**Background**

A firm that rents out automated bending cells needs a six-axis robot arm on its own floor stand, with a gripper for flat sheet. The arm loads press brakes, follows the sheet as it bends, and unloads it. Units move from customer to customer, take knocks and are run by people who didn't set them up. It needs 400 a year.

**Goals**

- Carry 200 kg including the gripper, with the load's centre up to 300 mm off the last axis.
- Reach 2.75 m from the main vertical axis to the wrist centre, in every direction round the stand.
- Pick and place sheet at any height from 0.3 to 2 m above the floor, 2.2 m out.
- Swing half a turn at full load and reach in 3 s.
- Return to a taught point within ±0.5 mm.
- Hold oily steel blanks of 1,000 × 800 mm and larger, up to 75 kg, with three times their weight in hand.
- End each of the three main axes at a mechanical stop that arrests full load at full speed.
- Let a fitter change any motor with the arm standing, and reset the axes' zeros without a measuring machine.

**Constraints**

- The whole unit, with stand and gripper, is lifted by a 2.5 t crane.
- The stand fits a 1.2 m square and is anchored to a concrete floor.
- Supply is 400 V three-phase, 3 kW on average, and air at 6 bar. The control cabinet stands apart.
- Grippers mount to ISO 9409-1-125-6-M10.
- It works indoors at 5 to 40 °C, two shifts a day, among oil and mill scale.
- The maker builds heavy machinery. It can't grind gear teeth after hardening.

## Design

**What the load asks of the arm**

With the forearm level and the gripper down, the load hangs 2.355 m from the shoulder once the lower arm is level too. Load 200 kg × 2.355 m, wrist 75 kg × 2.355 m, elbow and forearm 170 kg × 1.4 m and lower arm 240 kg × 0.54 m make about 10 kN·m. The link masses are estimates. This moment, the full-speed stop and the teeth that can't be ground decide most of what follows.

**Design decisions**

1. **Put the shoulder out in front.** It stands 720 mm ahead of the vertical axis. The links are 1,075 mm and, over the 225 mm elbow offset, √(1,280² + 225²) = 1,300 mm, so reach is 3,095 mm. A shoulder only 300 mm out would need 2,450 mm of arm beyond it for the 2.75 m asked, against 2,030 mm here. That is 0.8 kN·m more from the load alone. The price is a long, heavy turret.

2. **Raise it 650 mm.** With the gripper's 453 mm below the wrist, the 2 m working height puts the wrist centre at 2.45 m. From the floor, that point would lie 2,371 mm from the shoulder, against 2,375 mm of arm: fully stretched. On the stand it is 1,907 mm away. The column is 760 mm across and 9.53 mm thick. At 15 kN·m of overturning it sees 4 MPa, so stiffness rules.

3. **Let springs hold the shoulder.** A motor alone would hold 10 kN·m all shift. A gas cylinder is shorter, but its charge needs checking between hires. Two nested steel springs in a swinging can pull on a 225 mm crank instead. With the arm level they give 29 kN × 0.218 m = 6.3 kN·m. With the gripper down and the load centred under it, the worst lean is about 40°: they give 2.8 of 7.8 kN·m, which leaves 5.0 to the drive. A load centred 300 mm further out makes that 5.6, and with the gripper tilted forward too it is 5.0 + 1.07 = 6.1. With the 30 N·m motor of J1 and J3 the drive would be rated only 5.5. J2 therefore has one of 40 N·m, 48 mm longer on the same flange: 5.5 × 40 / 30 = 7.3 kN·m leaves a fifth for links heavier than estimated. Its peak is limited to that of the smaller motor, and the amplifier has to give it 40 / 1.9 = 21 A. Whether the reducer bears 6.1 kN·m steadily has still to be checked with its supplier. The rod runs in two bronze bushes, so neither piston nor springs rub on the can.

4. **Keep our own gears ahead of the reducers.** Six bought cycloidal reducers carry the joints on preloaded bearings. Our hobbed, case-hardened gears need 0.36 mm of backlash a mesh at module 3. At J1 that is 0.36 / 120 rad, divided by the reducer's 66: 0.14 mm at full reach. Behind the reducer it would be 66 times as much.

| Axis | Motor, ratio | Rated / peak, N·m | Speed |
|---|---|---|---|
| J1 | 30 N·m, 203 | 4,850 / 12,000 | 95°/s |
| J2 | 40 N·m, 231 | 7,300 / 13,700 | 90°/s |
| J3 | 30 N·m, 223 | 5,300 / 12,200 | 95°/s |
| J4 | 12 N·m, 160 | 1,500 / 3,400 | 120°/s |
| J5 | 12 N·m, 157 | 1,480 / 3,400 | 120°/s |
| J6 | 12 N·m, 107 | 950 / 1,900 | 190°/s |

   A load centred 300 mm off the last axis and 453 mm below the wrist asks 200 × 9.81 × 0.543 = 1,070 N·m of J5, and 590 of J6. With the forearm level, J3 is asked 275 × 9.81 × 1.28 + 170 × 9.81 × 0.325 + 1,070 = 5,070 N·m. Its reducer is smaller than J2's, so whether it bears that steadily has to be checked with the supplier too.

5. **Keep the wrist motors behind the elbow.** Three motors of about 12 kg at the wrist would put 0.9 kN·m on the shoulder, against 0.4 behind the elbow. Three concentric shafts in the forearm drive the wrist instead. Sliding splines let the wrist come off as a unit and the forearm grow with heat.

6. **Stop a full circle without losing any of it.** A fixed lug would take its own width out of the 360°. A loose dog, pushed by a pin under the turret, swings ±27° between two lugs and leaves the whole ±180°. The loaded arm brings about 5.4 kJ. The dog's 52 × 38.1 mm section yields at 345 × 38.1 × 52² / 4 = 8.9 kN·m, so it bends 35° and is then changed. J2 and J3 meet small polyurethane blocks, which bear 16 and 24 MPa at peak drive torque, still to be confirmed by their maker, and absorb only a slow overrun. A runaway there is left to the brakes and could strike someone. Before any arm is hired out, both axes must get larger buffers that arrest full load at full speed without breaking lugs or housings. The model doesn't have them yet: the energy at each end of travel, with rotors and gravity counted in, the way a buffer needs to absorb it, and what lugs and housings then bear have still to be worked out.

7. **Iron to the elbow, aluminium beyond.** Base, turret and lower arm are ductile iron, because the stops strike them and grey iron could crack. The lower arm is a hollow box. At its slimmest, 158 × 212 mm, the J2 peak with the springs leaves 13.5 kN·m, or about 30 MPa. Elbow, forearm and wrist housings are A356-T6, as their weight loads J2 and J3.

8. **Take the cables up the middle.** One 35 mm bundle rises through an 86 mm bore, clamped with J1 in mid-range. The 660 mm of it that run along the axis take 180° of twist either way. The power cables lose their jackets there, since loose cores bear the twist better. Further loops pass J2 and J3. The line to the gripper hangs outside, where it can be changed.

9. **Grip with ten cups in two halves.** Cups of 125 mm, at a cautious 0.2 bar, hold 10 × 0.0123 m² × 20 kPa = 2.5 kN. Each half has its own ejector with check valve, its own blow-off and its own vacuum switch; the arm lifts only when both switches report vacuum.

10. **Make it serviceable between hires.** A plug in each hub of the lower arm lets a key reach the draw bolt of the J2 or J3 motor. The arm must first be slung with the lower arm near upright, where the springs have hardly any lever, as the motor holds the brake. Each joint has a reamed hole in both links for a pin gauge that sets its zero.

**How the pieces are made**

- Large housings: sand cast in printed moulds, which suit 400 a year and cored shapes; seats milled, with 3 mm of stock.
- Front wall and rod eye: cast from split patterns with 1.5° of draft.
- Gears: turned, hobbed and carburised; only their seats are ground.
- Pins, bushes, piston and gripper adapter: turned. The journals of the balancer's pins are hardened and ground.
- The three long drive shafts: sawn from bar and tube, splined, and ground only at their seats.
- Stand: cut plate and a rolled column, welded; the top is faced to 48 mm afterwards.
- Flat covers, panel and brackets: laser cut, some bent. Stop dog: flame cut.
- Bought: motors, reducers, bearings, mitre gears, seals, sockets, cups, ejectors and valves.

**Order of assembly**

1. Base: stop dog, cable pipe, J1 reducer, centre gear; then the turret and the J1 motor.
2. J2 reducer and motor, then the lower arm.
3. Wrist and forearm on the bench; join them to the elbow, add motors and the J3 reducer, and hoist the upper arm on.
4. Harness through J1.
5. Close the balancer in a press against about 12 kN. A jack holds its piston until the three pins are in.
6. Panel, cells, covers and grease; set the zeros.
7. Bolt the arm to its stand, then fit gripper and hoses.

**Check against the brief**

| Target | Verdict |
|---|---|
| 200 kg, 300 mm off axis | Motors met by calculation, but for J3: with the centre 300 mm outward and the gripper tilted forward, J2 is asked 6.1 of 7.3 kN·m, and J3 5.1 of 5.3, too close to count as met on estimated masses; both are to be checked once the links are weighed, J3 given the 40 N·m motor if it falls short, and the reducers of J2 and J3 are to be checked for their steady loads |
| 2.75 m reach, all round | Met: 3,095 mm, ±180° |
| 0.3 to 2 m high, 2.2 m out | Met: the wrist is then 1,561 and 1,907 mm from the shoulder, of 2,375, with J2 and J3 inside their ranges |
| Half turn in 3 s | Met by calculation: 180 / 95 = 1.9 s at full speed, plus about 0.6 s for the ramps |
| ±0.5 mm | To be tested |
| 75 kg blanks, three times | Met by calculation for a level blank: 2.5 against 2.2 kN; to be tested on oily sheet. Tilted, it also hangs on friction through the oil, so the steepest tilt allowed has to be worked out |
| Blank size | Met: all ten cups lie within 776 × 493 mm |
| Full-speed stops | J1 not shown: a load centred 300 mm further out adds 100 × (3.395² − 3.095²) × 1.66² = 0.5 kJ to the 5.4, and the dog takes only 5.6 kJ before it hardens. A larger dog, or its bend beyond that, has to be worked out, then tested; **J2 and J3 missed** |
| Motors and zeros in the field | Met, with the arm slung |
| 2.5 t crane | Met: planned at 2,030 kg; the pieces add up to about 2,200 |
| 1.2 m square | Met: 1,016 mm. The foot has eight holes for M20 anchors, whose pull in the concrete at a full-speed stop is yet to be calculated |
| 400 V, 3 kW, 6 bar | Voltage and air met, and the cabinet plugs in at the base; mean power to be tested |
| ISO flange | Met: six M10 on 125 mm, 80 mm recess |
| 5 to 40 °C, two shifts, oil and scale | To be tested |

**Trade-offs I accept, and what stays open**

- The gripper line bends tightly at its ties and is a wear part. The harness loops at J2 and J3 are also tight at the ends of travel. That stays open: their radii must be compared with the cables' limits before release, and the loops lengthened if they are too small.
- With this wide gripper, J5 must stop about 15° short of either end of its range; only the cell's program sees to that, so the limit must be set before hire.

design.py (build123d, millimetres) builds the pieces and their assembly, and ends with product, the parts list, where each made piece names the folder of its shop programs. Its other words: bodies: what moves as one, the first standing still; joins: how the copies of a body hold; joints: a tree, each at 0 in the pose drawn; stops: copies that meet at the end of a range; loops: pins that close a linkage; couples: gears, screws, belts and cables; followers: pushed along until they touch; springs: their two ends; order: each copy with the way it comes from, and how far; show: about six seconds of the product at work; stands: false if it is held, hung or bolted down; mounted: what a wall, door or bench holds; pushed: stays until it is moved on; yearly: how many are made in a year; spec: the ratings, loads, sizes and flows of such a product; drives: what moves each axis; tools: tool points with their payload; harnesses: wires and cables with their ends, holds and runs, cut to length. Part 1 of 5:

FILE: design.py
"""Six-axis press brake tending arm: shelf type, 200 kg payload, on a pedestal, with a vacuum tool.

In every link's own frame -y is forward, +x the robot's left and z up.
"""

import math
from dataclasses import dataclass, replace
from functools import cache

from build123d import *


# ------------------------------------------------------------------ axes and pose
PEDESTAL_H = 650
SHOULDER_OUT, SHOULDER_UP = 720, 600
LOWER_ARM, ELBOW_UP, FOREARM, WRIST_TO_FLANGE = 1075, 225, 1280, 235
LEAN, DIP = 22, 10  # lower arm behind upright, forearm below level
J2_BACK, J2_FORWARD = 30, 155  # from upright
J3_DOWN, J3_UP = 79, 170  # from square to the lower arm; with J2 this gives over 360 against the horizon
J1_SWING, J4_SWING, J5_SWING, J6_SWING = 180, 360, 125, 360

# ------------------------------------------------------------------ shop sizes
STOCK, DRAFT = 3, 1.5  # machining allowance on castings, and the taper of those that are drawn from a pattern
PLAY, FLOAT = 0.04, 0.02  # off a pilot or a running shaft, and on the seat of a bearing ring that slides (H7, g6)
SNUG, BUSH_TIGHT = 0.012, 0.08  # on a steel bearing seat (k5, N6), and on a pressed bush or stud
ALLOY_SNUG = 0.025  # on a bearing seat in aluminium (P7), which grows away from the ring as it warms
SEAT_PLAY, BUSH_CLOSES = 0.01, 0.06  # on the H7 seat of a reducer; what a bush's bore loses as it is pressed in
LEAD_IN = 0.8
SEAT_DEEP, SEAT_RELIEF = 40, 5  # the seats of the J2 and J3 reducers are bored so deep, and run out into a cored room that is so much wider a side
CORD, GROOVE_DEEP, GROOVE_W = 3, 2.4, 4  # every O-ring is squeezed by a fifth
CLEARANCE = {3: 3.4, 4: 4.5, 5: 5.5, 6: 6.6, 8: 9, 10: 11, 12: 13.5, 16: 17.5, 20: 22}
KEY_W, KEY_L, KEY_DEEP, KEYWAY_DEEP = 6, 14, 3.5, 2.8  # DIN 6885 A 6 x 6
SPLINES, SPLINE_DEEP, SPLINE_HIGH, SPLINE_GAP = 4, 2.5, 1.5, 0.3  # straight-sided, as wide as a key, centred on their flanks; the gap is on the diameter
BACKLASH = 0.04  # off the ground teeth of a bought gear
HOBBED_BACKLASH = 0.06  # in modules, off the teeth of each made gear: room for what the quench does to flanks that aren't ground after it
SHIM, SUPPORT_RINGS = 0.5, {20: (28, 2), 35: (45, 2.5), 50: (62, 3)}  # DIN 988: a shim's nominal thickness; outside and thickness of the support ring for each bore
WASHERS = {8: (8.4, 16, 1.6), 10: (10.5, 20, 2), 12: (13, 24, 2.5)}  # ISO 7089, 300 HV
SHEET, HEAVY_SHEET = 3.04, 4.76


def facing(normal, across):
    """Gives the work plane through a point that looks along the normal."""
    return lambda x=0, y=0, z=0: Plane((x, y, z), across, normal)


LEFT, RIGHT = facing((1, 0, 0), (0, 1, 0)), facing((-1, 0, 0), (0, -1, 0))
FRONT, BACK = facing((0, -1, 0), (1, 0, 0)), facing((0, 1, 0), (-1, 0, 0))
UP, DOWN = facing((0, 0, 1), (1, 0, 0)), facing((0, 0, -1), (1, 0, 0))


def polar(radius, angle):
    return radius * math.cos(math.radians(angle)), radius * math.sin(math.radians(angle))


def ring(d, count, first=None):
    """Spots on a bolt circle; they straddle the x axis unless the first angle is given."""
    return tuple(polar(d / 2, (180 / count if first is None else first) + 360 * k / count) for k in range(count))


def swung(plane, angle):
    """The plane, turned about its own normal."""
    return Plane(plane.location * Rot(0, 0, angle))


def within(plane, face):
    """A face that is given in the plane's own axes."""
    return Plane(plane.location * face.location)


def rim(plane, radius, angle, height):
    """The face that touches a cylinder round the plane's normal."""
    return within(swung(plane, angle), LEFT(radius, 0, height))


def grid(xs, ys):
    return tuple((x, y) for x in xs for y in ys)


def both(size):
    return -size, size


def oblong(x0, x1, y0, y1, radius):
    return (x0, y0, radius), (x1, y0, radius), (x1, y1, radius), (x0, y1, radius)


def hub_bore(shaft):
    """The bore of a wheel that is shrunk onto a k5 shaft."""
    return shaft - (0.02 if shaft < 30 else 0.03)


def seen_from(face, other, spots):
    """The spots of the plane other, as they lie on the parallel plane face."""
    return tuple(tuple(face.to_local_coords(other.from_local_coords(spot)))[:2] for spot in spots)


@dataclass(frozen=True)
class Seat:
    """A round machined face, or a bore if it has a depth. boss: what is left standing in its middle."""
    face: Plane
    d: float
    depth: float = 0
    fit: bool = False
    boss: float = 0
    above: float = STOCK + 1
    spots: tuple = ((0, 0),)


@dataclass(frozen=True)
class Flat:
    """An oblong machined face."""
    face: Plane
    length: float
    width: float
    above: float = STOCK + 1
    corner: float = 10


@dataclass(frozen=True)
class Holes:
    """A pattern of holes that are drilled, tapped, reamed or sunk flat."""
    face: Plane
    spots: tuple
    d: float
    depth: float
    kind: str = "drill"
    through: bool = True
    pitch: float = 0


def clear(face, spots, screw, depth):
    return Holes(face, spots, CLEARANCE[screw], depth)


def tapped(face, spots, screw, depth, through=False, pitch=0):
    return Holes(face, spots, screw, depth, "tap", through, pitch)


def sunk(holes, d, depth):
    """A spot face or counterbore on each hole of a pattern."""
    return Holes(holes.face, holes.spots, d, depth, "sink", False)


def grease_port(face, depth, spot=(0, 0)):
    return tapped(face, (spot,), 10, depth, True, 1)


def zero_hole(face):
    """Each joint has one in the rim of both its links. A gauge with two pins enters the pair only at the joint's zero."""
    return Holes(face, ((0, 0),), 4, 8, "ream", False)


def set_screw_hole(hub, bore, z):
    """An M8 thread through the -x side of a hub."""
    return tapped(RIGHT(-hub / 2, 0, z), ((0, 0),), 8, (hub - bore) / 2 + 1, True),


@dataclass(frozen=True)
class Turned:
    """A round piece along z: steps of (diameter, from, to) outside and inside."""
    outside: tuple
    inside: tuple = ()
    edge: float = 0.5
    lead: float = 0  # length of a 20 degree cone for a seal's lip, on the +z end
    mouth: float = 0  # radius of the bore's edge at the +z end


@dataclass(frozen=True)
class Shaft:
    """Drawn bar or tube along z, ground down only at its seats."""
    d: float
    bore: float
    start: float
    end: float
    seats: tuple  # diameter, from, to
    keys: tuple  # their middles
    spline: tuple  # diameter, from, to
    holes: tuple = ()  # drilled into its end
    inner_seats: tuple = ()  # ground in these: diameter, from, to


@dataclass(frozen=True)
class Gear:
    module: float
    teeth: int
    start: float
    end: float
    blank: Turned
    keyway: tuple = ()  # width, reach from the axis
    holes: tuple = ()
    spline: float = 0  # diameter of the splined shaft that slides in it

    @property
    def backlash(self):
        return HOBBED_BACKLASH * self.module


@dataclass(frozen=True)
class Strip:
    """Bent sheet: its middle line in x and z, its width along y, and holes as (leg, along the leg, y, d)."""
    thickness: float
    width: float
    path: tuple
    holes: tuple
    bend: float = 1  # inside radius, in thicknesses


@dataclass(frozen=True)
class Motor:
    side: float
    flange_t: float
    circle: float
    screw: int
    pilot: float
    shaft: float
    key: tuple  # width, height over the shaft
    length: float
    cap: float
    socket: int  # thread of the power socket


@dataclass(frozen=True)
class Insert:
    """A block of crimp pins in a heavy-duty socket."""
    length: float
    pin: float
    spots: tuple


@dataclass(frozen=True)
class Socket:
    """A heavy-duty bulkhead housing of the B series, upright at x on the panel, with its inserts from the bottom up."""
    x: float
    screws_apart: float
    inserts: tuple

    @property
    def spots(self):
        return grid(both(16), both(self.screws_apart / 2))

    @property
    def window(self):
        return 36, self.screws_apart - 17

    @property
    def frame(self):
        """Half the width and half the length of what passes the window."""
        return tuple(size / 2 - 1 for size in self.window)

    @property
    def poles(self):
        return sum(len(insert.spots) for insert in self.inserts)


@dataclass(frozen=True)
class Reducer:
    """A two-stage cycloidal unit; z runs from its gear end to its output face."""
    width: float
    pilot: float
    flange: tuple  # diameter, from, to
    case_screws: tuple  # circle, count, size
    output_screws: tuple  # circle, counts of its three groups, degrees apart, size
    pin_circle: float
    pins: int
    bore: float
    module: float
    sun: int
    planet: int
    face_ring: float  # bore of the O-ring in the output face

    @property
    def seat(self):
        return self.pilot + SEAT_PLAY

    @property
    def recess(self):
        return self.pin_circle + SEAT_PLAY

    @property
    def case_ring(self):
        """Bore and z of the O-ring round the pilot."""
        return self.pilot - 5, self.flange[1] - 6

    @property
    def ratio(self):
        """Turns of the input against the carrier for one turn of the joint."""
        return self.pins * self.planet / self.sun

    @property
    def throw(self):
        return round(0.25 * self.pin_circle / self.pins, 1)

    @property
    def cranks(self):
        return ring(self.module * (self.sun + self.planet), 3, 180)

    @property
    def case_spots(self):
        return ring(*self.case_screws[:2])

    @property
    def output_spots(self):
        circle, counts, apart, _ = self.output_screws
        return tuple(polar(circle / 2, 120 * group + apart * (k - (count - 1) / 2)) for group, count in enumerate(counts) for k in range(count))


# ------------------------------------------------------------------ drives
MAIN_MOTOR = Motor(side=174, flange_t=18, circle=200, screw=12, pilot=114.3, shaft=35, key=(10, 3), length=232, cap=44, socket=40)
J2_MOTOR = replace(MAIN_MOTOR, length=280)  # 40 N m: the same flange and shaft, with a third more stack
WRIST_MOTOR = Motor(side=130, flange_t=14, circle=145, screw=8, pilot=110, shaft=24, key=(8, 3), length=200, cap=44, socket=23)
MOTOR_SHAFT_L, MOTOR_PILOT_L, HUB_GAP, SOCKET_H = 42, 5, 8, 16
MOTOR_TO_REDUCER, MOTOR_RING = 49, 116
J1_UNIT = Reducer(125, 430, (500, 70, 100), (466, 16, 16), (330, (4, 4, 4), 11, 16), 380, 66, 140, 3, 42, 42, 296)
J2_UNIT = Reducer(125, 350, (396, 89, 111), (372, 16, 12), (270, (6, 6, 6), 17, 16), 310, 50, 44, 2, 15, 69, 220)
J3_UNIT = Reducer(110, 280, (326, 67, 93), (302, 16, 12), (216, (6, 6, 6), 15, 12), 244, 48, 36, 1.5, 16, 74, 180)
J4_UNIT = Reducer(84, 222, (268, 34, 64), (244, 12, 10), (166, (5, 5, 5), 15, 10), 192, 40, 62, 2, 26, 34, 142)
J5_UNIT = replace(J4_UNIT, flange=(262, 12, 24), case_screws=(243, 12, 8), output_screws=(174, (5, 3, 3), 16.5, 12))
J6_UNIT = Reducer(62, 190, (244, 13, 39), (212, 8, 10), (110, (4, 4, 4), 30, 8), 160, 40, 47, 1.5, 26, 34, 60)
CARRIER_PILOT = 4  # depth of the recess that centres a link on a carrier
# Layers of a reducer, as parts of its width
PLANET_Z, HOLD_Z, DISC_Z, OUTPUT_Z = (0.02, 0.14), (0.16, 0.36), ((0.362, 0.534), (0.536, 0.708)), (0.71, 1)
MAIN_BEARING_Z, LIP_SEAL_Z = (0.22, 0.71), (0.86, 0.93)
# Bearings and seals: bore, outside, width
B6004, B6005, B6007, B6010 = (20, 42, 12), (25, 47, 12), (35, 62, 14), (50, 80, 16)
B6804, B6812, B6820, B6906, B6908, B6909 = (20, 32, 7), (60, 78, 10), (100, 125, 13), (30, 47, 9), (40, 62, 12), (45, 68, 12)
HK2020 = 20, 26, 20
PIPE_SEAL, TUBE_SEAL, WRIST_SEAL, ROD_WIPER = (100, 120, 12), (50, 80, 8), (60, 78, 9), (50, 60, 7)
J5_BEARING_Z, J6_BEARING_Z = J5_UNIT.width - B6908[2] - 1, J6_UNIT.width - B6005[2] - 2  # second bearing of an input gear that carries a mitre gear
CAP_SEAT, CAP_T = MOTOR_SHAFT_L - HUB_GAP + 2, 6.35  # a cap and a draw bolt clamp a pinion against the shoulder of the motor's shaft
J1_CAP_D, J5_CAP_D = 44, 32

# ------------------------------------------------------------------ pedestal
TOP_W, TOP_CORNER, TOP_T = 1016, 203, 48  # the top is faced once the pedestal is welded
COLUMN_D, COLUMN_T = 760, 9.53
FLOOR_W, FLOOR_T, PEDESTAL_HOLE = 960, 19.05, 520
ANCHORS = Holes(UP(z=FLOOR_T), grid(both(430), both(200)) + grid(both(200), both(430)), CLEARANCE[20], FLOOR_T)

# ------------------------------------------------------------------ base
FOOT_W, FOOT_T, BASE_H, BASE_FLOOR = 690, 36, 215, (112, 140)
BOX_X, BOX_W, BOX_H = (350, 470), 540, 204
PANEL_W, PANEL_H, PANEL_Z = 500, 176, 104
SIDE_Y, SIDE_W, SIDE_H, SIDE_Z = 322, 300, 120, 106
FOOT_SPOTS = grid(both(300), both(240)) + grid(both(240), both(300))
PANEL_SPOTS, SIDE_SPOTS = grid((-238, -80, 80, 238), both(78)), grid(both(136), both(48))
J1_AT = UP(z=BASE_H - J1_UNIT.flange[1])
PIPE_Z, PIPE_FLANGE, PIPE_SPOTS, PIPE_RING = 128, (140, 8), ring(122, 4), 100
PIPE_BORE, PIPE_L = 92, 220
CABLE_PIPE = Turned(((PIPE_RING, -2, 0), (PIPE_FLANGE[0] - PLAY, 0, PIPE_FLANGE[1]), (B6820[0] + 1, PIPE_FLANGE[1], 170), (B6820[0] - FLOAT, 170, PIPE_L)), ((PIPE_BORE, -2, PIPE_L),), lead=6)
MOUTH_L, MOUTH_PLAY, BEAD_H, BEAD_L = 60, 0.1, 0.6, 6.2
CABLE_MOUTH = Turned(((PIPE_BORE + 2 * BEAD_H, -MOUTH_L, 0), (116, 0, 14)), ((86, -MOUTH_L, 14),), 0.8, mouth=12)  # at each end of the pipe, so that the cables touch no steel
# Its spigot ends in six fingers, whose bead snaps into a groove of the pipe, with a lead of 20 degrees and a square back. The lower mouth hangs there, clear of the cast floor.
SPIGOT_R, BEAD_R = (PIPE_BORE - MOUTH_PLAY) / 2, PIPE_BORE / 2 + BEAD_H
MOUTH_SPIGOT = (BEAD_R - 1.5, -MOUTH_L), (BEAD_R, 4 - MOUTH_L), (BEAD_R, BEAD_L - MOUTH_L), (SPIGOT_R, BEAD_L - MOUTH_L), (SPIGOT_R, 0), (BEAD_R + 1, 0)  # radius, z
FINGERS, FINGER_L, FINGER_GAP, LOWER_MOUTH_Z = 6, 22, 7.94, BASE_FLOOR[0] - 2
BEAD_GROOVE, BEAD_ZS = (2 * BEAD_R + 0.4, 4.15), (LOWER_MOUTH_Z - PIPE_Z + MOUTH_L - BEAD_L, PIPE_L - MOUTH_L + BEAD_L + 0.2)  # diameter and width; the edges that hold the beads
PIPE_GROOVES = (BEAD_GROOVE[0], BEAD_ZS[0], BEAD_ZS[0] + BEAD_GROOVE[1]), (BEAD_GROOVE[0], BEAD_ZS[1] - BEAD_GROOVE[1], BEAD_ZS[1])
PIPE_FLANGE_HOLES = clear(UP(z=PIPE_FLANGE[1]), PIPE_SPOTS, 6, PIPE_FLANGE[1])
PANEL_FACE = LEFT(BOX_X[1], 0, PANEL_Z)
SIDE_FACES = FRONT(0, -SIDE_Y, SIDE_Z), BACK(0, SIDE_Y, SIDE_Z)
FOOT_HOLES = clear(UP(z=FOOT_T), FOOT_SPOTS, 20, FOOT_T)
BASE_DRAIN = grease_port(FRONT(0, -272, 186), 58)
FOOT_DOWELS = Holes(UP(z=FOOT_T + 2), grid(both(306), both(306)), 16, FOOT_T + 2)  # for the jig and the erector's pins
PIPE_HOLES = tapped(UP(z=PIPE_Z), PIPE_SPOTS, 6, 12)
BASE_CLAMPING = Holes(UP(z=BASE_H), J1_UNIT.case_spots[1::4], 9, BASE_H - BASE_FLOOR[0])  # to hold it on the mill, outside the seals
BASE_EARTH = tapped(DOWN(205, 95, 66), ((0, 0),), 6, 16)  # in a spot face that is masked from the paint
# The stop of J1: a pin under the turret swings a dog against one of two lugs of the base, 2 degrees past either end of the range.
# The dog bends round the lug's nose, and is then changed. It takes 5.6 kJ before it hardens; the loaded arm brings 5.4 at full reach and speed.
STOP_PIN_D, STOP_PIN_DEEP, STOP_PIN_H = 50, 50, 38.5
STOP_PIN = Turned(((STOP_PIN_D + BUSH_TIGHT, -STOP_PIN_DEEP, 0), (STOP_PIN_D - 0.2, 0, STOP_PIN_H)), edge=1)
STOP_PIN_THREAD = tapped(UP(z=STOP_PIN_H), ((0, 0),), 16, 28)  # for a puller, or for the screw that keeps the dog on
DOG_X, DOG_L, DOG_W, DOG_T, DOG_EYE, DOG_SWING, DOG_WASHER = 428, 172, 52, 38.1, 40, 27, (17.5, 56, 5)
DOG_LUG = (-40, DOG_W / 2, 4), (-62, DOG_W / 2, 6), (-104, 72, 20), (-104, 112, 12), (-14, 112, 12), (-14, 50, 6)  # in the axes of the dog that lies on it
BASE_PIN = Seat(UP(DOG_X, 0, BASE_H), STOP_PIN_D, STOP_PIN_DEEP, fit=True)
TURRET_PIN = Seat(DOWN(0, -295, J1_AT.origin.Z + J1_UNIT.width - CARRIER_PILOT), STOP_PIN_D, STOP_PIN_DEEP, fit=True)
BOX_PADS = tuple(tapped(face, grid(both(18), both(40)), 10, 16) for face in (FRONT(410, -BOX_W / 2 - 6, 124), BACK(410, BOX_W / 2 + 6, 124)))
BASE_CUTS = (
    Flat(DOWN(60), 900, 760),
    Seat(UP(z=BASE_H), 540),
    Seat(BASE_PIN.face, 2 * DOG_EYE + 4),
    BASE_PIN,
    Seat(UP(z=BASE_H), J1_UNIT.seat, 22, fit=True),
    Seat(UP(z=BASE_FLOOR[1]), PIPE_FLANGE[0], BASE_FLOOR[1] - PIPE_Z, fit=True),
    Seat(UP(z=PIPE_Z), PIPE_RING + 2 * GROOVE_W, GROOVE_DEEP),
    Seat(FOOT_HOLES.face, 42, spots=FOOT_SPOTS),
    FOOT_HOLES,
    tapped(UP(z=BASE_H), J1_UNIT.case_spots, 16, 36),
    FOOT_DOWELS,
    PIPE_HOLES,
    BASE_CLAMPING,
    Seat(BASE_EARTH.face, 36),
    BASE_EARTH,
    tapped(PANEL_FACE, PANEL_SPOTS, 6, 16),
    *(tapped(face, SIDE_SPOTS, 6, 16) for face in SIDE_FACES),
    BASE_DRAIN,
)

# ------------------------------------------------------------------ turret
DECK_R, DECK_Z = 285, (J1_AT.origin.Z + J1_UNIT.width, 340)
CHEEK_R, CHEEK_X = 218, (-66, 85)
BALANCER_X, TRUNNION_Y, TRUNNION_Z = 255, 245, 748
HORN_GAP, HORN_T, THRUST_D, THRUST_H = 228, 48, 58, 4  # a faced boss inside each horn locates the balancer
PIN_D, PIN_CAP, PIN_SPOTS = 40, (104, 10), ring(76, 4)
SLEEVE_D = 118
CENTRE_GEAR = Gear(3, 80, 16, 40, Turned(((150, 0, 16), (246, 16, 40)), ((hub_bore(SLEEVE_D), 0, 27), (B6820[1] - SNUG, 27, 40))), (KEY_W, SLEEVE_D / 2 + KEYWAY_DEEP))
J1_PINION = Gear(3, 26, 26, 54, Turned(((56, 0, 26), (84, 26, 54)), ((MAIN_MOTOR.shaft + PLAY / 2, 0, CAP_SEAT), (J1_CAP_D + 1, CAP_SEAT, 54))), (10, 20.8))
CENTRE_GEAR_Z, GEAR_ROOF = 274, 318
J1_MOTOR_FACE = UP(-CENTRE_GEAR.module * (CENTRE_GEAR.teeth + J1_PINION.teeth) / 2, 0, DECK_Z[1] + 10)
J2_MOTOR_FACE = RIGHT(CHEEK_X[0], -SHOULDER_OUT, SHOULDER_UP)
J2_X = CHEEK_X[0] + MOTOR_TO_REDUCER
J2_SEAT = LEFT(J2_X + J2_UNIT.flange[1], -SHOULDER_OUT, SHOULDER_UP)
HORN_FACES = LEFT(BALANCER_X + HORN_GAP + HORN_T, TRUNNION_Y, TRUNNION_Z), RIGHT(BALANCER_X - HORN_GAP - HORN_T, TRUNNION_Y, TRUNNION_Z)
THRUST_FACES = tuple(Seat(within(face, DOWN(z=-HORN_T - THRUST_H)), THRUST_D + 6) for face in HORN_FACES)
# Beam from deck to cheek: forward distance, x from, x to, z from, z to, corner
BEAM_ROWS = ((185, -180, 96, 274, 400, 30), (270, -150, 56, 278, 500, 34), (370, -112, 45, 296, 620, 36), (480, -76, 48, 328, 735, 34), (600, -58, 50, 362, 790, 30), (720, -54, 52, 394, 806, 28))
BEAM_HOLE_AT, BEAM_HOLE_D = Plane((-101, -380, 490), (0, 0, 1), (-20, -7, 0)), 90  # the print of its core, with a bead round it
HORN_OUTLINE = ((-115, 296, 10), (425, 296, 10), (425, 420, 60), (308, 822, 66), (200, 822, 66), (-50, 490, 60), (-115, 450, 20))
RIGHT_HORN_OUTLINE = ((120, 300), (275, 300), (330, 520, 200), (312, 822, 66), (150, 818, 200), (-560, 770), (-520, 680), (40, 700, 90), (120, 560, 90))
# Two walls run from the left horn onto the deck. Under 42 kN the trunnions stay in line within 0.9 mrad.
FRONT_RIB = (-40, 304), (BALANCER_X + HORN_GAP + 20, 304), (BALANCER_X + HORN_GAP + 20, 440), (200, 410, 200), (-40, 344)
REAR_WALL_AT, REAR_WALL = Plane((-140, 174, 0), (40, 11, 0), (11, -40, 0)), ((0, 304), (666, 304), (666, 570), (540, 530, 200), (140, 530, 60), (0, 346))
TURRET_NIPPLES = grease_port(UP(-36, 108, DECK_Z[1]), 24), grease_port(J2_MOTOR_FACE, 44, (0, 120))
TURRET_DRAIN = grease_port(J2_MOTOR_FACE, 44, (120, 0))
DECK_HOLES = clear(UP(z=DECK_Z[1]), J1_UNIT.output_spots, 16, DECK_Z[1] - DECK_Z[0])
DECK_SEATS = Seat(DECK_HOLES.face, 26, 1.5, spots=DECK_HOLES.spots)
DECK_EYES = tapped(UP(z=314), (polar(248, 135), polar(248, 215), polar(248, 292)), 12, 48, True), Holes(UP(z=324), grid((330, 430), (-30, 60, 150, 240)), 9, 26)  # to lift it and hold it on the mill
HORN_EYES = tapped(HORN_FACES[0], ((142, -310),), 12, HORN_T, True), tapped(HORN_FACES[1], ((400, -6), (640, -14)), 12, HORN_T, True)  # the same
J1_MOTOR_HOLES = tapped(J1_MOTOR_FACE, ring(MAIN_MOTOR.circle, 4), 12, 24)
J2_MOTOR_HOLES = tapped(J2_MOTOR_FACE, ring(MAIN_MOTOR.circle, 4), 12, 24)
TURRET_CUTS = (
    Seat(DOWN(z=DECK_Z[0] - CARRIER_PILOT), J1_UNIT.recess, CARRIER_PILOT, fit=True),
    TURRET_PIN,
    Flat(J1_MOTOR_FACE, 184, 184),
    Seat(J1_MOTOR_FACE, MAIN_MOTOR.pilot, 10, fit=True),
    Seat(DOWN(z=GEAR_ROOF), PIPE_SEAL[1], DECK_Z[1] - GEAR_ROOF, fit=True),  # right through: the seal goes in from above, once the turret is down
    Seat(J2_SEAT, J2_UNIT.flange[0] + 6),
    Seat(J2_SEAT, J2_UNIT.seat, SEAT_DEEP, fit=True),
    Seat(J2_MOTOR_FACE, 300),
    Seat(J2_MOTOR_FACE, MAIN_MOTOR.pilot, 10, fit=True),
    *(Seat(face, 124) for face in HORN_FACES),
    *(Seat(face, PIN_D, HORN_T + THRUST_H + STOCK + 1, fit=True) for face in HORN_FACES),
    *THRUST_FACES,
    DECK_SEATS,
    DECK_HOLES,
    J1_MOTOR_HOLES,
    tapped(J2_SEAT, J2_UNIT.case_spots, 12, 28),
    J2_MOTOR_HOLES,
    *DECK_EYES,
    *HORN_EYES,
    *(tapped(face, PIN_SPOTS, 8, HORN_T, True) for face in HORN_FACES),
    *TURRET_NIPPLES,
    TURRET_DRAIN,
)

# ------------------------------------------------------------------ lower arm
FOOT_R, FOOT_X = 190, (J2_X + J2_UNIT.width, 218)
HEAD_R, HEAD_X = 162, (255, 340)
ARM_WALL, ARM_SIDE_X = 12, 358
# Height, x from, x to, y from, y to, corner
ARM_ROWS = ((0, 114, 212, -184, 184, 16), (100, 112, 250, -174, 166, 18), (200, 88, 296, -160, 138, 20), (300, 72, 340, -148, 122, 22), (400, 88, 356, -138, 110, 22), (520, 118, 358, -128, 100, 22),
            (650, 159, 358, -120, 94, 22), (770, 200, 358, -118, 94, 22), (880, 203, 358, -122, 106, 22), (980, 203, 351, -138, 134, 20), (1075, 203, 334, -156, 156, 16))
CORE_HOLES, CORE_HOLE_D = (400, 740), 50
CHANNEL_HOLES, CHANNEL_HOLE_D, RIM_HOLE_D = (440, 620), 36, 30  # further prints of the core, under the cover and at the far end of each hub
RIM_HOLES = DOWN(157, 0, -FOOT_R), UP(293, 0, LOWER_ARM + HEAD_R)
CRANK_R, CRANK_ANGLE, LUG_R, FORK_GAP, LUG_T = 225, 10, 64, 32, 52  # the rod guides its eye, which stays 5 clear of either lug
ROD_PIN, ROD_PIN_L = polar(CRANK_R, CRANK_ANGLE), 144
FORK_FACE = LEFT(BALANCER_X + FORK_GAP + LUG_T, *ROD_PIN)
ARM_FOOT_HOLES = clear(LEFT(200), J2_UNIT.output_spots, 16, 200 - FOOT_X[0])
ARM_HEAD_HOLES = clear(LEFT(326, 0, LOWER_ARM), J3_UNIT.output_spots, 12, 326 - HEAD_X[0])
# A plug in each hub lets the old grease out, and a key in to the draw bolt, so that a motor is changed with the arm in place
HUB_PORTS = tapped(LEFT(FOOT_X[0] + 22), ((0, 0),), 20, 22, True, 1.5), tapped(LEFT(HEAD_X[0] + 20, 0, LOWER_ARM), ((0, 0),), 20, 20, True, 1.5)
ARM_CUTS = (
    Seat(RIGHT(FOOT_X[0] - CARRIER_PILOT), J2_UNIT.recess, CARRIER_PILOT, fit=True),
    Seat(RIGHT(HEAD_X[0] - CARRIER_PILOT, 0, LOWER_ARM), J3_UNIT.recess, CARRIER_PILOT, fit=True),
    Seat(ARM_FOOT_HOLES.face, 300),
    Seat(ARM_HEAD_HOLES.face, 244),
    *(Seat(port.face, 36) for port in HUB_PORTS),
    Seat(FORK_FACE, 116),
    Seat(FORK_FACE, PIN_D, ROD_PIN_L + 2, fit=True),
    ARM_FOOT_HOLES,
    ARM_HEAD_HOLES,
    *HUB_PORTS,
    tapped(FORK_FACE, PIN_SPOTS, 8, 22),
)

# ------------------------------------------------------------------ balancer: z runs from the trunnions to the rod's eye
CAN_R, CAN_WALL, CAN_Z, CAN_BOSS = 190, 10, (-460, 630), 220
CAN_FLANGE, CAN_CORNER, FRONT_WALL_T = 392, 60, 20
CAN_SPOTS = grid(both(172), both(122)) + grid(both(122), both(172))
CAN_LID_D, CAN_LID_SPOTS = 200, ring(170, 2, 0)
LID_SEAT_T = 16  # dished from inside, so that the rear wall feeds it
ROD_D, ROD_THREAD, ROD_PITCH, BUSH_D = 50, 36, 3, 50
# Together 72 N/mm: 11 kN with the lower arm upright, 42 kN and 590 MPa at the end of J2. With the arm level they give 6,300 of the 10,000 N m asked.
# They have closed and ground ends, are wound to opposite hands, and stand on a pilot at each end.
SPRING_L, PILOT_H = 1000, 15
OUTER_SPRING, INNER_SPRING = (346, 34, 11.5, 1230, SPRING_L), (266, 28, 14, 1060, SPRING_L - 2 * PILOT_H)  # outside, wire, active coils, free and fitted length
OUTER_PILOT, INNER_PILOT = (outside - 2 * wire - 2 for outside, wire, *_ in (OUTER_SPRING, INNER_SPRING))
PISTON_Z = -16, 48
PISTON = Turned(((330, PISTON_Z[0], 0), (OUTER_PILOT, 0, PILOT_H), (INNER_PILOT, PILOT_H, 2 * PILOT_H), (60, 2 * PILOT_H, PISTON_Z[1])), ((ROD_THREAD, *PISTON_Z),), 1)
PISTON_LOCK = set_screw_hole(60, ROD_THREAD, PISTON_Z[1] - 9)
EYE_R, EYE_W, EYE_NECK, EYE_THREAD_L = 48, 53, 84, 52
ROD_SHOULDERS = PISTON_Z[1] - PISTON_Z[0], 1072  # piston and eye are tightened against them
ROD_L = ROD_SHOULDERS[1] + EYE_THREAD_L
GUIDE_L, GUIDE_BUSH_L = 510, 46  # the front wall's hub reaches into the springs, and carries the rod in a bush at each end
BUSH_FLANGE_T = HORN_GAP - THRUST_H - CAN_BOSS - 0.2
TRUNNION_BUSH = Turned(((BUSH_D + BUSH_TIGHT, -36, 0), (70, 0, BUSH_FLANGE_T)), ((PIN_D + BUSH_CLOSES, -36, BUSH_FLANGE_T),))
EYE_BUSH = Turned(((BUSH_D + BUSH_TIGHT, -EYE_W / 2, EYE_W / 2),), ((PIN_D + BUSH_CLOSES, -EYE_W / 2, EYE_W / 2),))
ROD_BUSH = Turned(((ROD_WIPER[1] + BUSH_TIGHT, 0, GUIDE_BUSH_L),), ((ROD_D + 0.1 + BUSH_CLOSES, 0, GUIDE_BUSH_L),))
TRUNNION_PIN = Turned(((PIN_D - PLAY, -91, 0), (PIN_CAP[0], 0, PIN_CAP[1])), edge=1)
ROD_PIN_BLANK = Turned(((PIN_D - PLAY, -ROD_PIN_L, 0), (PIN_CAP[0], 0, PIN_CAP[1])), edge=1)
PIN_HOLES = clear(UP(z=PIN_CAP[1]), PIN_SPOTS, 8, PIN_CAP[1])
PIN_NIPPLE = tapped(UP(z=PIN_CAP[1]), ((0, 0),), 10, 10, pitch=1)


def pin_cuts(bush_z):
    """Screw holes, and the way of the grease from the cap to the middle of the bush."""
    return PIN_HOLES, Holes(PIN_NIPPLE.face, ((0, 0),), 8.5, PIN_CAP[1] - bush_z + 3, through=False), PIN_NIPPLE, Holes(BACK(0, PIN_D / 2, bush_z), ((0, 0),), 4, 17)


TRUNNION_PIN_CUTS, ROD_PIN_CUTS = pin_cuts(-73), pin_cuts(-LUG_T - FORK_GAP)
EYE_LOCK = tapped(UP(-64, 0, EYE_W / 2), ((0, 0),), 8, (EYE_W - ROD_THREAD) / 2 + 1, True)
CAN_LID_HOLES = tapped(DOWN(z=CAN_Z[0]), CAN_LID_SPOTS, 8, LID_SEAT_T, True)
CAN_JIG_HOLES = tapped(CAN_LID_HOLES.face, ring(170, 6), 8, LID_SEAT_T, True)  # to hold it on the mill, and for the jack that holds the piston
CAN_CUTS = (
    Flat(UP(z=CAN_Z[1]), 420, 420),
    *(Seat(face, 110) for face in (LEFT(CAN_BOSS), RIGHT(-CAN_BOSS))),
    *(Seat(face, BUSH_D, 48, fit=True) for face in (LEFT(CAN_BOSS), RIGHT(-CAN_BOSS))),
    tapped(UP(z=CAN_Z[1]), CAN_SPOTS, 12, 30, True),
    CAN_LID_HOLES,
    CAN_JIG_HOLES,
)
EYE_CUTS = (
    *(Flat(face, 220, 130) for face in (UP(z=EYE_W / 2), DOWN(z=-EYE_W / 2))),
    Seat(UP(z=EYE_W / 2), BUSH_D, EYE_W + 0.5, fit=True),
    Flat(RIGHT(-EYE_NECK), 100, 100),
    tapped(RIGHT(-EYE_NECK), ((0, 0),), ROD_THREAD, EYE_NECK - 12, True, ROD_PITCH),
    EYE_LOCK,
)
FRONT_WALL_HOLES = clear(UP(z=FRONT_WALL_T), CAN_SPOTS, 12, FRONT_WALL_T)
FRONT_WALL_SEATS = Seat(FRONT_WALL_HOLES.face, 22, 1, spots=CAN_SPOTS)
PRESS_HOLES = tapped(UP(z=FRONT_WALL_T), ring(356, 4, 0), 8, FRONT_WALL_T, True)  # to hold it on the mill, and on the press that closes the can
ROD_BUSH_ZS = FRONT_WALL_T - ROD_WIPER[2] - GUIDE_BUSH_L, -GUIDE_L
GUIDE_NIPPLE = grease_port(UP(z=FRONT_WALL_T), 10, (0, -41))
FRONT_WALL_CUTS = (
    Seat(UP(z=FRONT_WALL_T), 220),
    Seat(UP(z=FRONT_WALL_T), ROD_WIPER[1], ROD_WIPER[2] + GUIDE_BUSH_L, fit=True),
    Seat(DOWN(z=-GUIDE_L), 100),
    Seat(DOWN(z=-GUIDE_L), ROD_WIPER[1], GUIDE_BUSH_L, fit=True),
    FRONT_WALL_SEATS,
    FRONT_WALL_HOLES,
    PRESS_HOLES,
    Holes(GUIDE_NIPPLE.face, GUIDE_NIPPLE.spots, 8.5, 76),
    replace(GUIDE_NIPPLE, through=False),
)

# ------------------------------------------------------------------ elbow housing
BELL_R, J3_X = 172, HEAD_X[0] - J3_UNIT.width
J3_SEAT, J3_MOTOR_FACE = LEFT(J3_X + J3_UNIT.flange[1]), RIGHT(J3_X - MOTOR_TO_REDUCER)
GEARBOX_S, GEAR_ROOM_S, GEARBOX_X, APRON_Y = (55, 195), (75, 161), 146, -165  # s: forward of J3, along the forearm
GEARBOX_ROWS = ((57, -146, 146, -128, 170, 26), (90, -146, 146, -128, 170, 28), (135, -140, 144, -128, 164, 34), (181, -126, 138, -128, 153, 40))
WRIST_MOTOR_SPOTS = {"J4": (72, 96), "J5": (-72, 96), "J6": polar(90, 207)}  # x and z from the forearm's axis
WRIST_MOTOR_FACES = {axis: BACK(x, -GEARBOX_S[0], ELBOW_UP + z) for axis, (x, z) in WRIST_MOTOR_SPOTS.items()}
ROOT_D, ROOT_T, ROOT_PILOT, ROOT_SPOTS = 296, 20, 204, ring(256, 12)
ROOT_FACE = FRONT(0, -GEARBOX_S[1], ELBOW_UP)
ELBOW_NIPPLES = grease_port(J3_MOTOR_FACE, 24, (98, 0)), grease_port(UP(72, -120, ELBOW_UP + 170), 34)
ELBOW_DRAINS = grease_port(J3_MOTOR_FACE, 24, (0, -98)), grease_port(RIGHT(-GEARBOX_X, -120, ELBOW_UP - 54), 34)
SPIGOT_L, NOSE_S = 18, 156  # the forearm's spigot guides before its gears meet anything; where the nose of the J4 pinion enters its bearing
NOSE_FACE = WRIST_MOTOR_FACES["J4"].offset(GEARBOX_S[0] - NOSE_S)
J3_MOTOR_HOLES = tapped(J3_MOTOR_FACE, ring(MAIN_MOTOR.circle, 4), 12, 24)
BELL_RIBS = -67.5, -22.5, 22.5, 67.5
BELL_CLAMPING = Holes(J3_SEAT, tuple(polar(158, angle) for angle in BELL_RIBS), 10, 96)  # through the boss of each rib, to hold it on the mill
# A haunch leads the moment of J3 into the bell, and the gearbox's corner flares down onto it. Rows along the forearm, and upward:
HAUNCH_ROWS = (-84, 136, 186, 104, 140, 10), (-45, 114, 193, 116, 172, 20), (0, 102, 196, 120, 184, 24), (50, 98, 196, 110, 184, 26), (110, 98, 196, 92, 182, 26), (155, 98, 192, 70, 182, 26), (181, 98, 156, 66, 182, 24)
FLARE_ROWS = (156, 104, 194, -182, 40, 30), (184, 100, 178, -190, 8, 24), (206, 96, 158, -190, -24, 16), (228, 92, 150, -190, -45, 10), (256, 90, 145, -190, -58, 8)
HAUNCH_GUSSET = (20, -70), (120, -70), (120, 20), (94, -36, 50), (20, -54)
HAUNCH_CORE = Plane((108, -126, 146), z_dir=(7, 16, 4))  # a finger of the gear room's core hollows its middle
APRON_HOLES = tapped(FRONT(y=APRON_Y), grid(both(66), (-110, 30)), 8, 16, True)

ELBOW_CUTS = (
    Seat(J3_SEAT, 2 * BELL_R + 10),
    Seat(J3_SEAT, J3_UNIT.seat, SEAT_DEEP, fit=True),
    Seat(J3_MOTOR_FACE, 218),
    Seat(J3_MOTOR_FACE, MAIN_MOTOR.pilot, 10, fit=True),
    Seat(ROOT_FACE, ROOT_D + 16),
    Seat(ROOT_FACE, ROOT_PILOT + 2 * GROOVE_W, GROOVE_DEEP),
    Seat(ROOT_FACE.offset(-GROOVE_DEEP), ROOT_PILOT, SPIGOT_L, fit=True),
    Seat(FRONT(0, -GEAR_ROOM_S[0], ELBOW_UP), B6906[1] + FLOAT, B6906[2] + 1, fit=True),
    Flat(BACK(0, -GEARBOX_S[0], ELBOW_UP + 96), 296, 144),
    Flat(WRIST_MOTOR_FACES["J6"], 150, 150),
    *(Seat(face, WRIST_MOTOR.pilot, 10, fit=True) for face in WRIST_MOTOR_FACES.values()),
    Seat(NOSE_FACE, B6804[1] + FLOAT, B6804[2] + 1, fit=True),
    tapped(J3_SEAT, J3_UNIT.case_spots, 12, 30),
    J3_MOTOR_HOLES,
    BELL_CLAMPING,
    APRON_HOLES,
    tapped(ROOT_FACE, ROOT_SPOTS, 12, 28),
    *(tapped(face, ring(WRIST_MOTOR.circle, 4), 8, 15) for face in WRIST_MOTOR_FACES.values()),
    *ELBOW_NIPPLES,
    *ELBOW_DRAINS,
)

# ------------------------------------------------------------------ forearm, and its three drives
TUBE_D, CARRIER_TO_WRIST = 160, 285
J4_S = FOREARM - CARRIER_TO_WRIST - J4_UNIT.width
J4_SEAT_S = J4_S + J4_UNIT.flange[1]
SADDLE_S, SADDLE_H, SADDLE_SPOTS = 690, 98, grid(both(30), both(60))
ROOT_PAD = tapped(UP(0, -430, TUBE_D / 2 + 4), grid((0,), both(16)), 5, 10)  # for a user's hose clip
ROOT_HOLES = clear(FRONT(y=-GEARBOX_S[1] - ROOT_T), ROOT_SPOTS, 12, ROOT_T)
ROOT_BOLT_FACE = Seat(ROOT_HOLES.face, ROOT_D + 16, boss=230)
ROOT_BEARING_S, FRONT_WEB_S = GEARBOX_S[1] - 7, (842, 872)  # two webs carry the J4 tube, and keep the grease in the elbow and at the J4 reducer
SEAL_SHIM = 63, B6010[1] - 0.2, 1  # DIN 988: it lies on the front bearing's outer ring, and keeps the seal's back off the inner ring
FRONT_BEARING_S = FRONT_WEB_S[1] - TUBE_SEAL[2] - SEAL_SHIM[2] - B6010[2]
# The root bearing locates the J4 tube and all three wheels. Its outer ring stands proud of the seat, and a retainer clamps it against the shoulder.
RETAINER_D, RETAINER_BORE, RETAINER_NIP, RETAINER_SPOTS = 108, 73, 0.1, ring(96, 6, 0)
RETAINER_THREADS = tapped(BACK(y=-ROOT_BEARING_S - RETAINER_NIP), RETAINER_SPOTS, 5, 16)
WEB_HOLES = tuple(tapped(face, ring(126, 6), 10, 16, True, 1) for face in (BACK(y=-GEARBOX_S[1] - 6), FRONT(y=-FRONT_WEB_S[0] - 14)))  # they hold it on the mill, and are plugged
J4_NIPPLE, J4_DRAIN = grease_port(UP(0, -903, 138), 32), grease_port(DOWN(0, -903, -138), 32)
FOREARM_CUTS = (
    Seat(BACK(y=SPIGOT_L - GEARBOX_S[1]), ROOT_PILOT + 16),
    Seat(BACK(y=-GEARBOX_S[1]), ROOT_D + 16, boss=ROOT_PILOT - PLAY, fit=True, above=SPIGOT_L),
    Seat(RETAINER_THREADS.face, 120),
    Seat(RETAINER_THREADS.face, B6010[1] - ALLOY_SNUG, B6010[2] - RETAINER_NIP, fit=True),
    Seat(FRONT(y=-J4_SEAT_S), 290),
    Seat(FRONT(y=-J4_SEAT_S), J4_UNIT.seat, J4_UNIT.flange[1] + 2, fit=True),
    Seat(FRONT(y=-FRONT_WEB_S[1]), B6010[1] - ALLOY_SNUG, FRONT_WEB_S[1] - FRONT_BEARING_S, fit=True),
    ROOT_BOLT_FACE,
    ROOT_HOLES,
    *WEB_HOLES,
    RETAINER_THREADS,
    tapped(FRONT(y=-J4_SEAT_S), J4_UNIT.case_spots, 10, 25),
    tapped(UP(0, -SADDLE_S, SADDLE_H), SADDLE_SPOTS, 8, 20),
    ROOT_PAD,
    J4_NIPPLE,
    J4_DRAIN,
    zero_hole(UP(0, -932, 135)),
)
# Stock mitre gears: teeth, face width, hub diameter, bore, and from the apex the bore's start and the far side of the shim that sets the mesh
MITRE_MODULE, SMALL_MITRE, LARGE_MITRE = 2.5, (20, 10, 30, 20, 19, 38), (30, 12, 46, 35, 51, 70)
# The three wheels run one in the other and stay in the forearm. The wrist pulls its two shafts out of their splines, and the J4 reducer slides off its tube.
# The splines also take up the forearm's growth with heat.
J6_GEAR_S, J5_GEAR_S, J4_GEAR_S = 79, 99, 132
J5_SEAT_S, J6_SEAT_S = FOREARM - LARGE_MITRE[5] - B6007[2], FOREARM - SMALL_MITRE[5] - B6004[2]  # rear faces of the bearings behind the mitre gears
J4_ENDS, J5_ENDS, J6_ENDS = (J4_GEAR_S + 27, J4_S - 7), (J5_GEAR_S + 14, FOREARM - LARGE_MITRE[4] - 2), (J6_GEAR_S - 9, FOREARM - SMALL_MITRE[4])
J4_TUBE = Shaft(50.8, 39, *J4_ENDS, ((B6010[0] + SNUG, J4_ENDS[0], ROOT_BEARING_S + B6010[2] + SUPPORT_RINGS[50][1]), (B6010[0] - FLOAT, FRONT_BEARING_S - 4, J4_ENDS[1])),
                (J4_GEAR_S + 39,), (B6010[0], J4_ENDS[1] - 28, J4_ENDS[1] + KEY_W))
# A needle bearing in the J5 tube steadies the J6 shaft: it would whirl at 3,200 rpm, and runs at 1,690 at most.
STEADY_DEEP = 130
STEADY_S = J5_ENDS[0] + STEADY_DEEP
STEADY_HOLES = tuple(Holes(DOWN(z=J5_ENDS[0]), ((0, 0),), d, depth, through=False) for d, depth in ((HK2020[1] - 0.5, STEADY_DEEP + HK2020[2] + 2), (HK2020[1] + 0.5, STEADY_DEEP - 2)))
J5_TUBE = Shaft(36, 24, *J5_ENDS, ((B6007[0] + SNUG, J5_SEAT_S - SUPPORT_RINGS[35][1], J5_ENDS[1]),), (FOREARM - 62,), (36, J5_ENDS[0] - KEY_W, J5_ENDS[0] + 52),
                STEADY_HOLES, ((HK2020[1] - SNUG, STEADY_S - 2, STEADY_S + HK2020[2]),))
J6_SHAFT = Shaft(21, 0, *J6_ENDS, ((HK2020[0], J6_ENDS[0], STEADY_S + HK2020[2] + 5), (B6004[0] + SNUG, J6_SEAT_S - SUPPORT_RINGS[20][1], J6_ENDS[1])),
                 (FOREARM - 29,), (HK2020[0], J6_ENDS[0] - KEY_W, J6_ENDS[0] + 46))
SMALL_KEYWAY = KEY_W, B6004[0] / 2 + KEYWAY_DEEP
J6_GEAR = Gear(2, 60, 0, 18, Turned(((B6906[0] + SNUG, -13, -4), (35, -4, 0), (124, 0, 18), (B6906[0] + SNUG, 18, 29)), ((HK2020[0] - 2 * SPLINE_HIGH, -13, 29),)), spline=HK2020[0])
J5_GEAR = Gear(2, 90, 0, 18, Turned(((184, 0, 18), (52, 18, 33), (B6909[0] + SNUG, 33, 57)), ((B6906[1] - SNUG, 0, 9), (42, 9, 11), (J5_TUBE.d - 2 * SPLINE_HIGH, 11, 57))), spline=J5_TUBE.d)
J4_GEAR = Gear(2, 90, 0, 18, Turned(((184, 0, 18), (84, 18, 34), (68, 34, 52), (59, 52, 56)), ((B6909[1] - SNUG, 0, 24), (61, 24, 26), (hub_bore(B6010[0]), 26, 56))), (KEY_W, B6010[0] / 2 + KEYWAY_DEEP))


def wrist_pinion(gear_s, cap=0, holes=()):
    """A motor pinion whose hub reaches out to the plane of its wheel; cap: the diameter of one that is sunk into it."""
    end, bore = gear_s + 19 - GEARBOX_S[0] - HUB_GAP, WRIST_MOTOR.shaft + PLAY / 2
    inside = ((bore, 0, CAP_SEAT), (cap + 1, CAP_SEAT, end)) if cap else ((bore, 0, end),)
    return Gear(2, 30, end - 20, end, Turned(((44, 0, end - 20), (64, end - 20, end)), inside), (8, 15.3), holes)


J4_PINION, J5_PINION, J6_PINION = wrist_pinion(J4_GEAR_S), wrist_pinion(J5_GEAR_S, J5_CAP_D), wrist_pinion(J6_GEAR_S - 1, holes=set_screw_hole(44, WRIST_MOTOR.shaft, 8))
# The cap of the long J4 pinion is pressed in, and runs in a bearing of the elbow
NOSE_Z = NOSE_S - GEARBOX_S[0] - HUB_GAP - J4_PINION.end
PINION_NOSE = Turned(((WRIST_MOTOR.shaft + BUSH_TIGHT, -16, 0), (32, 0, 3), (23.5, 3, NOSE_Z), (B6804[0] + SNUG, NOSE_Z, NOSE_Z + B6804[2])))
NOSE_HOLE = clear(UP(z=NOSE_Z + B6804[2]), ((0, 0),), 8, NOSE_Z + B6804[2] + 16)
NOSE_CUTS = NOSE_HOLE, sunk(NOSE_HOLE, 14, NOSE_Z + B6804[2])

# ------------------------------------------------------------------ wrist
J5_FACE_X, WRIST_FLANGE_R, BARREL_R, BARREL_END, WRIST_ROOM_R = -79, 111, 52, 74, 42
J5_AT = Plane((J5_FACE_X - J5_UNIT.width, 0, 0), (0, -1, 0), (1, 0, 0))
J4_AT = Plane((0, FOREARM - J4_S, 0), (0, 0, -1), (0, -1, 0))
NECK_ROWS = ((0, -47, 47, -49, 49, 40), (70, -56, 52, -50, 50, 36), (140, -58, 54, -51, 51, 34), (200, -62, 60, -53, 53, 44), (262, -70, 70, -70, 70, 66))
QUILL_SEAT, QUILL_COLLAR = (90, 45), (104, 6)
QUILL_TIGHT, QUILL_END = 0.09, CARRIER_TO_WRIST - 0.2  # it is shrunk into the warmed body, and its collar stays under the face that seats on the J4 carrier
QUILL = Turned(((74, LARGE_MITRE[5], CARRIER_TO_WRIST - QUILL_SEAT[1] + 1), (QUILL_SEAT[0] + QUILL_TIGHT, CARRIER_TO_WRIST - QUILL_SEAT[1] + 1, CARRIER_TO_WRIST - QUILL_COLLAR[1]),
                (QUILL_COLLAR[0] - 1, CARRIER_TO_WRIST - QUILL_COLLAR[1], QUILL_END)),
               ((B6007[1] - SNUG, LARGE_MITRE[5], LARGE_MITRE[5] + B6007[2]), (56, LARGE_MITRE[5] + B6007[2], QUILL_END)))
J5_OUTPUT_HOLES = clear(LEFT(-47), seen_from(LEFT(), J5_AT, J5_UNIT.output_spots), 12, -47 - J5_FACE_X)
J4_OUTPUT_HOLES = clear(FRONT(y=CARRIER_TO_WRIST - 32), seen_from(FRONT(), J4_AT, J4_UNIT.output_spots), 10, 32)
J4_BOLT_FACE, J5_BOLT_FACES = Seat(J4_OUTPUT_HOLES.face, 2 * WRIST_FLANGE_R, boss=145), sunk(J5_OUTPUT_HOLES, WASHERS[12][1] + 0.5, WASHERS[12][2])
BARREL_PAD = UP(10, 0, BARREL_R + 4)
WRIST_NIPPLE, WRIST_DRAIN = grease_port(UP(0, 140, 56), 16), grease_port(FRONT(-26, -BARREL_R - 4), 16)
WRIST_CUTS = (
    Seat(RIGHT(J5_FACE_X - CARRIER_PILOT), J5_UNIT.recess, CARRIER_PILOT, fit=True),
    Seat(BACK(y=CARRIER_TO_WRIST + CARRIER_PILOT), J4_UNIT.recess, CARRIER_PILOT, fit=True),
    Seat(BACK(y=CARRIER_TO_WRIST), *QUILL_COLLAR),
    Seat(BACK(y=CARRIER_TO_WRIST - QUILL_COLLAR[1]), QUILL_SEAT[0], QUILL_SEAT[1] - QUILL_COLLAR[1], fit=True),
    Seat(LEFT(BARREL_END), 126),
    Seat(LEFT(BARREL_END), B6812[1] - ALLOY_SNUG, WRIST_SEAL[2] + B6812[2] + 2, fit=True),
    J4_BOLT_FACE,
    J5_BOLT_FACES,
    J5_OUTPUT_HOLES,
    J4_OUTPUT_HOLES,
)
WRIST_FIXINGS = WRIST_NIPPLE, WRIST_DRAIN, zero_hole(UP(0, CARRIER_TO_WRIST - 7, WRIST_FLANGE_R + 3)), zero_hole(UP(J5_FACE_X + 7, 0, WRIST_FLANGE_R))
DOME_X = J5_OUTPUT_HOLES.face.origin.X + 19  # the dome over the lower mitre gears stands 7 off the heads of the J5 output screws
RING_R, RING_X = 132, (J5_AT.origin.X + J5_UNIT.flange[2], -94)
FLANGE_D, FLANGE_T, FLANGE_RECESS, FLANGE_SPOTS, DOWEL_SPOT = 160, 14, 80, ring(125, 6, 0), (polar(62.5, 30),)  # ISO 9409-1-125-6-M10
J6_AT = DOWN(z=J6_UNIT.width + FLANGE_T - WRIST_TO_FLANGE)
SOLE_Z = J6_AT.origin.Z - J6_UNIT.flange[1], -150
SIDE_GEAR = Gear(2, 26, 2, 20, Turned(((28, 0, 2), (56, 2, 20)), ((hub_bore(B6004[0]), 0, 20),)), SMALL_KEYWAY)
IDLER = Gear(2, 30, 0, 16, Turned(((64, 0, 16),), ((37, 0, 4), (B6004[1] - SNUG, 4, 16))))
SIDE_PITCH = SIDE_GEAR.module * (SIDE_GEAR.teeth + IDLER.teeth) / 2
CASE_X, CASE_R, CASE_FLOOR, SPIGOT_X, SIDE_COVER_T = (76, 120), 64, 88, SMALL_MITRE[5], 7.94
CROSS_SHAFTS = (0, 0), (0, -2 * SIDE_PITCH)
CROSS_BEARING_XS, CROSS_KEYS = (SPIGOT_X, CASE_FLOOR - B6004[2]), (29, CASE_FLOOR + 10)
# The two bearings of a cross shaft take a rib of the case between their outer rings, and so hold it both ways; a shim at the outer shoulder sets its float.
END_FLOAT, CROSS_SHOULDERS = 0.04, (SPIGOT_X + B6004[2], CROSS_BEARING_XS[1] - SHIM)
CROSS_SHAFT = Turned(((B6004[0] + SNUG, SMALL_MITRE[4], CROSS_SHOULDERS[0]), (25, *CROSS_SHOULDERS), (B6004[0] + SNUG, CROSS_SHOULDERS[1], CASE_FLOOR + 20)))
SLEEVE_SEAT, SLEEVE_L = 53, 32
SEAL_SLEEVE = Turned(((B6812[0] - FLOAT, 0, SLEEVE_L),), ((SLEEVE_SEAT - BUSH_TIGHT / 2, 0, SLEEVE_L),), lead=4)  # hard track for the wrist's seal and bearing
J6_NIPPLE, J6_DRAIN = grease_port(BACK(14, 42, -108), 14), grease_port(FRONT(14, -42, -108), 14)
SIDE_NIPPLE, SIDE_DRAIN = (grease_port(UP(z=SIDE_COVER_T), SIDE_COVER_T, spot) for spot in ((-34, -4), (34, -124)))
STUD_D = 36
IDLER_STUD = Turned(((STUD_D + BUSH_TIGHT, -11, 0), (40, 0, 2), (27, 2, 7), (B6004[0] + SNUG, 7, 31.5)))  # the cover keeps it in
CASE_SPOTS, SIDE_COVER_SPOTS = grid(both(41), (-98, -128)), grid(both(58), (0, -66, -132))
CASE_HOLES = clear(LEFT(CASE_FLOOR), CASE_SPOTS, 8, CASE_FLOOR - CASE_X[0])
RING_CLAMPING = Holes(RIGHT(RING_X[0]), tuple(J5_UNIT.case_spots[k] for k in (0, 2, 3, 5, 6, 11)), 6, RING_X[1] - RING_X[0])  # to hold it on the mill
TILT_CUTS = (
    Seat(RIGHT(RING_X[0]), 2 * RING_R + 10),
    Seat(RIGHT(RING_X[0]), J5_UNIT.seat, 56, fit=True),
    Flat(DOWN(z=SOLE_Z[0]), 300, 270),
    Seat(DOWN(z=SOLE_Z[0]), J6_UNIT.seat, J6_UNIT.flange[1] + 1, fit=True),
    Flat(LEFT(CASE_X[0], 0, -105), 150, 89),
    Seat(LEFT(CASE_X[0], *CROSS_SHAFTS[1]), B6812[0] + 2 * GROOVE_W, GROOVE_DEEP),
    Seat(LEFT(CASE_X[0] - GROOVE_DEEP, *CROSS_SHAFTS[1]), B6812[0] + PLAY, 40, fit=True),
    tapped(RIGHT(RING_X[0]), J5_UNIT.case_spots, 8, 24),
    tapped(DOWN(z=SOLE_Z[0]), J6_UNIT.case_spots, 10, 28),
    RING_CLAMPING,
    tapped(LEFT(CASE_X[0]), CASE_SPOTS, 8, 23),
)
TILT_FIXINGS = J6_NIPPLE, J6_DRAIN, zero_hole(FRONT(RING_X[1] - 14, 1 - RING_R)), zero_hole(FRONT(0, -119, SOLE_Z[0] + 10))
CASE_CUTS = (
    Flat(LEFT(CASE_X[1], 0, -42), 150, 240),
    Seat(LEFT(CASE_FLOOR), 50, spots=(*CROSS_SHAFTS, (0, -SIDE_PITCH))),
    Seat(LEFT(CASE_FLOOR), B6004[1] + FLOAT, B6004[2] + END_FLOAT, fit=True, spots=CROSS_SHAFTS),
    Seat(LEFT(CASE_FLOOR, 0, -SIDE_PITCH), STUD_D, CASE_FLOOR - CASE_X[0] + 1, fit=True),
    Seat(RIGHT(SPIGOT_X), 80, spots=CROSS_SHAFTS),
    Flat(RIGHT(CASE_X[0], 0, -SIDE_PITCH), 160, 42),
    *(Seat(RIGHT(CASE_X[0]), 150, boss=d, fit=True, above=CASE_X[0] - SPIGOT_X, spots=(spot,)) for d, spot in zip((SLEEVE_SEAT, B6812[0]), CROSS_SHAFTS)),
    Seat(RIGHT(SPIGOT_X), B6004[1] - ALLOY_SNUG, B6004[2], fit=True, spots=CROSS_SHAFTS),
    CASE_HOLES,
    tapped(LEFT(CASE_X[1]), SIDE_COVER_SPOTS, 5, 16),
)
J5_COVER = Turned(((J5_UNIT.flange[0] - 2, 0, 12), (230, 12, 22)), ((J5_UNIT.seat, 0, 14),), 1.5)
J5_COVER_HOLES = clear(UP(z=12), J5_UNIT.case_spots, 8, 12)
J5_COVER_SEATS = Seat(J5_COVER_HOLES.face, WASHERS[8][1] + 1, above=11, spots=J5_COVER_HOLES.spots)  # flutes in the boss, for the washers and heads of the case screws
J5_COVER_DRAIN = grease_port(UP(z=22), 8)
TOOL_FLANGE = Turned(((FLANGE_D + 10, -3, 5), (FLANGE_D, 5, FLANGE_T)), ((J6_UNIT.recess, -3, 0), (0, 0, FLANGE_T - 8), (FLANGE_RECESS, FLANGE_T - 8, FLANGE_T)))
FLANGE_HOLES = clear(UP(z=5.5), J6_UNIT.output_spots, 8, 5.5)
FLANGE_ZERO = zero_hole(BACK(0, FLANGE_D / 2, FLANGE_T - 5))
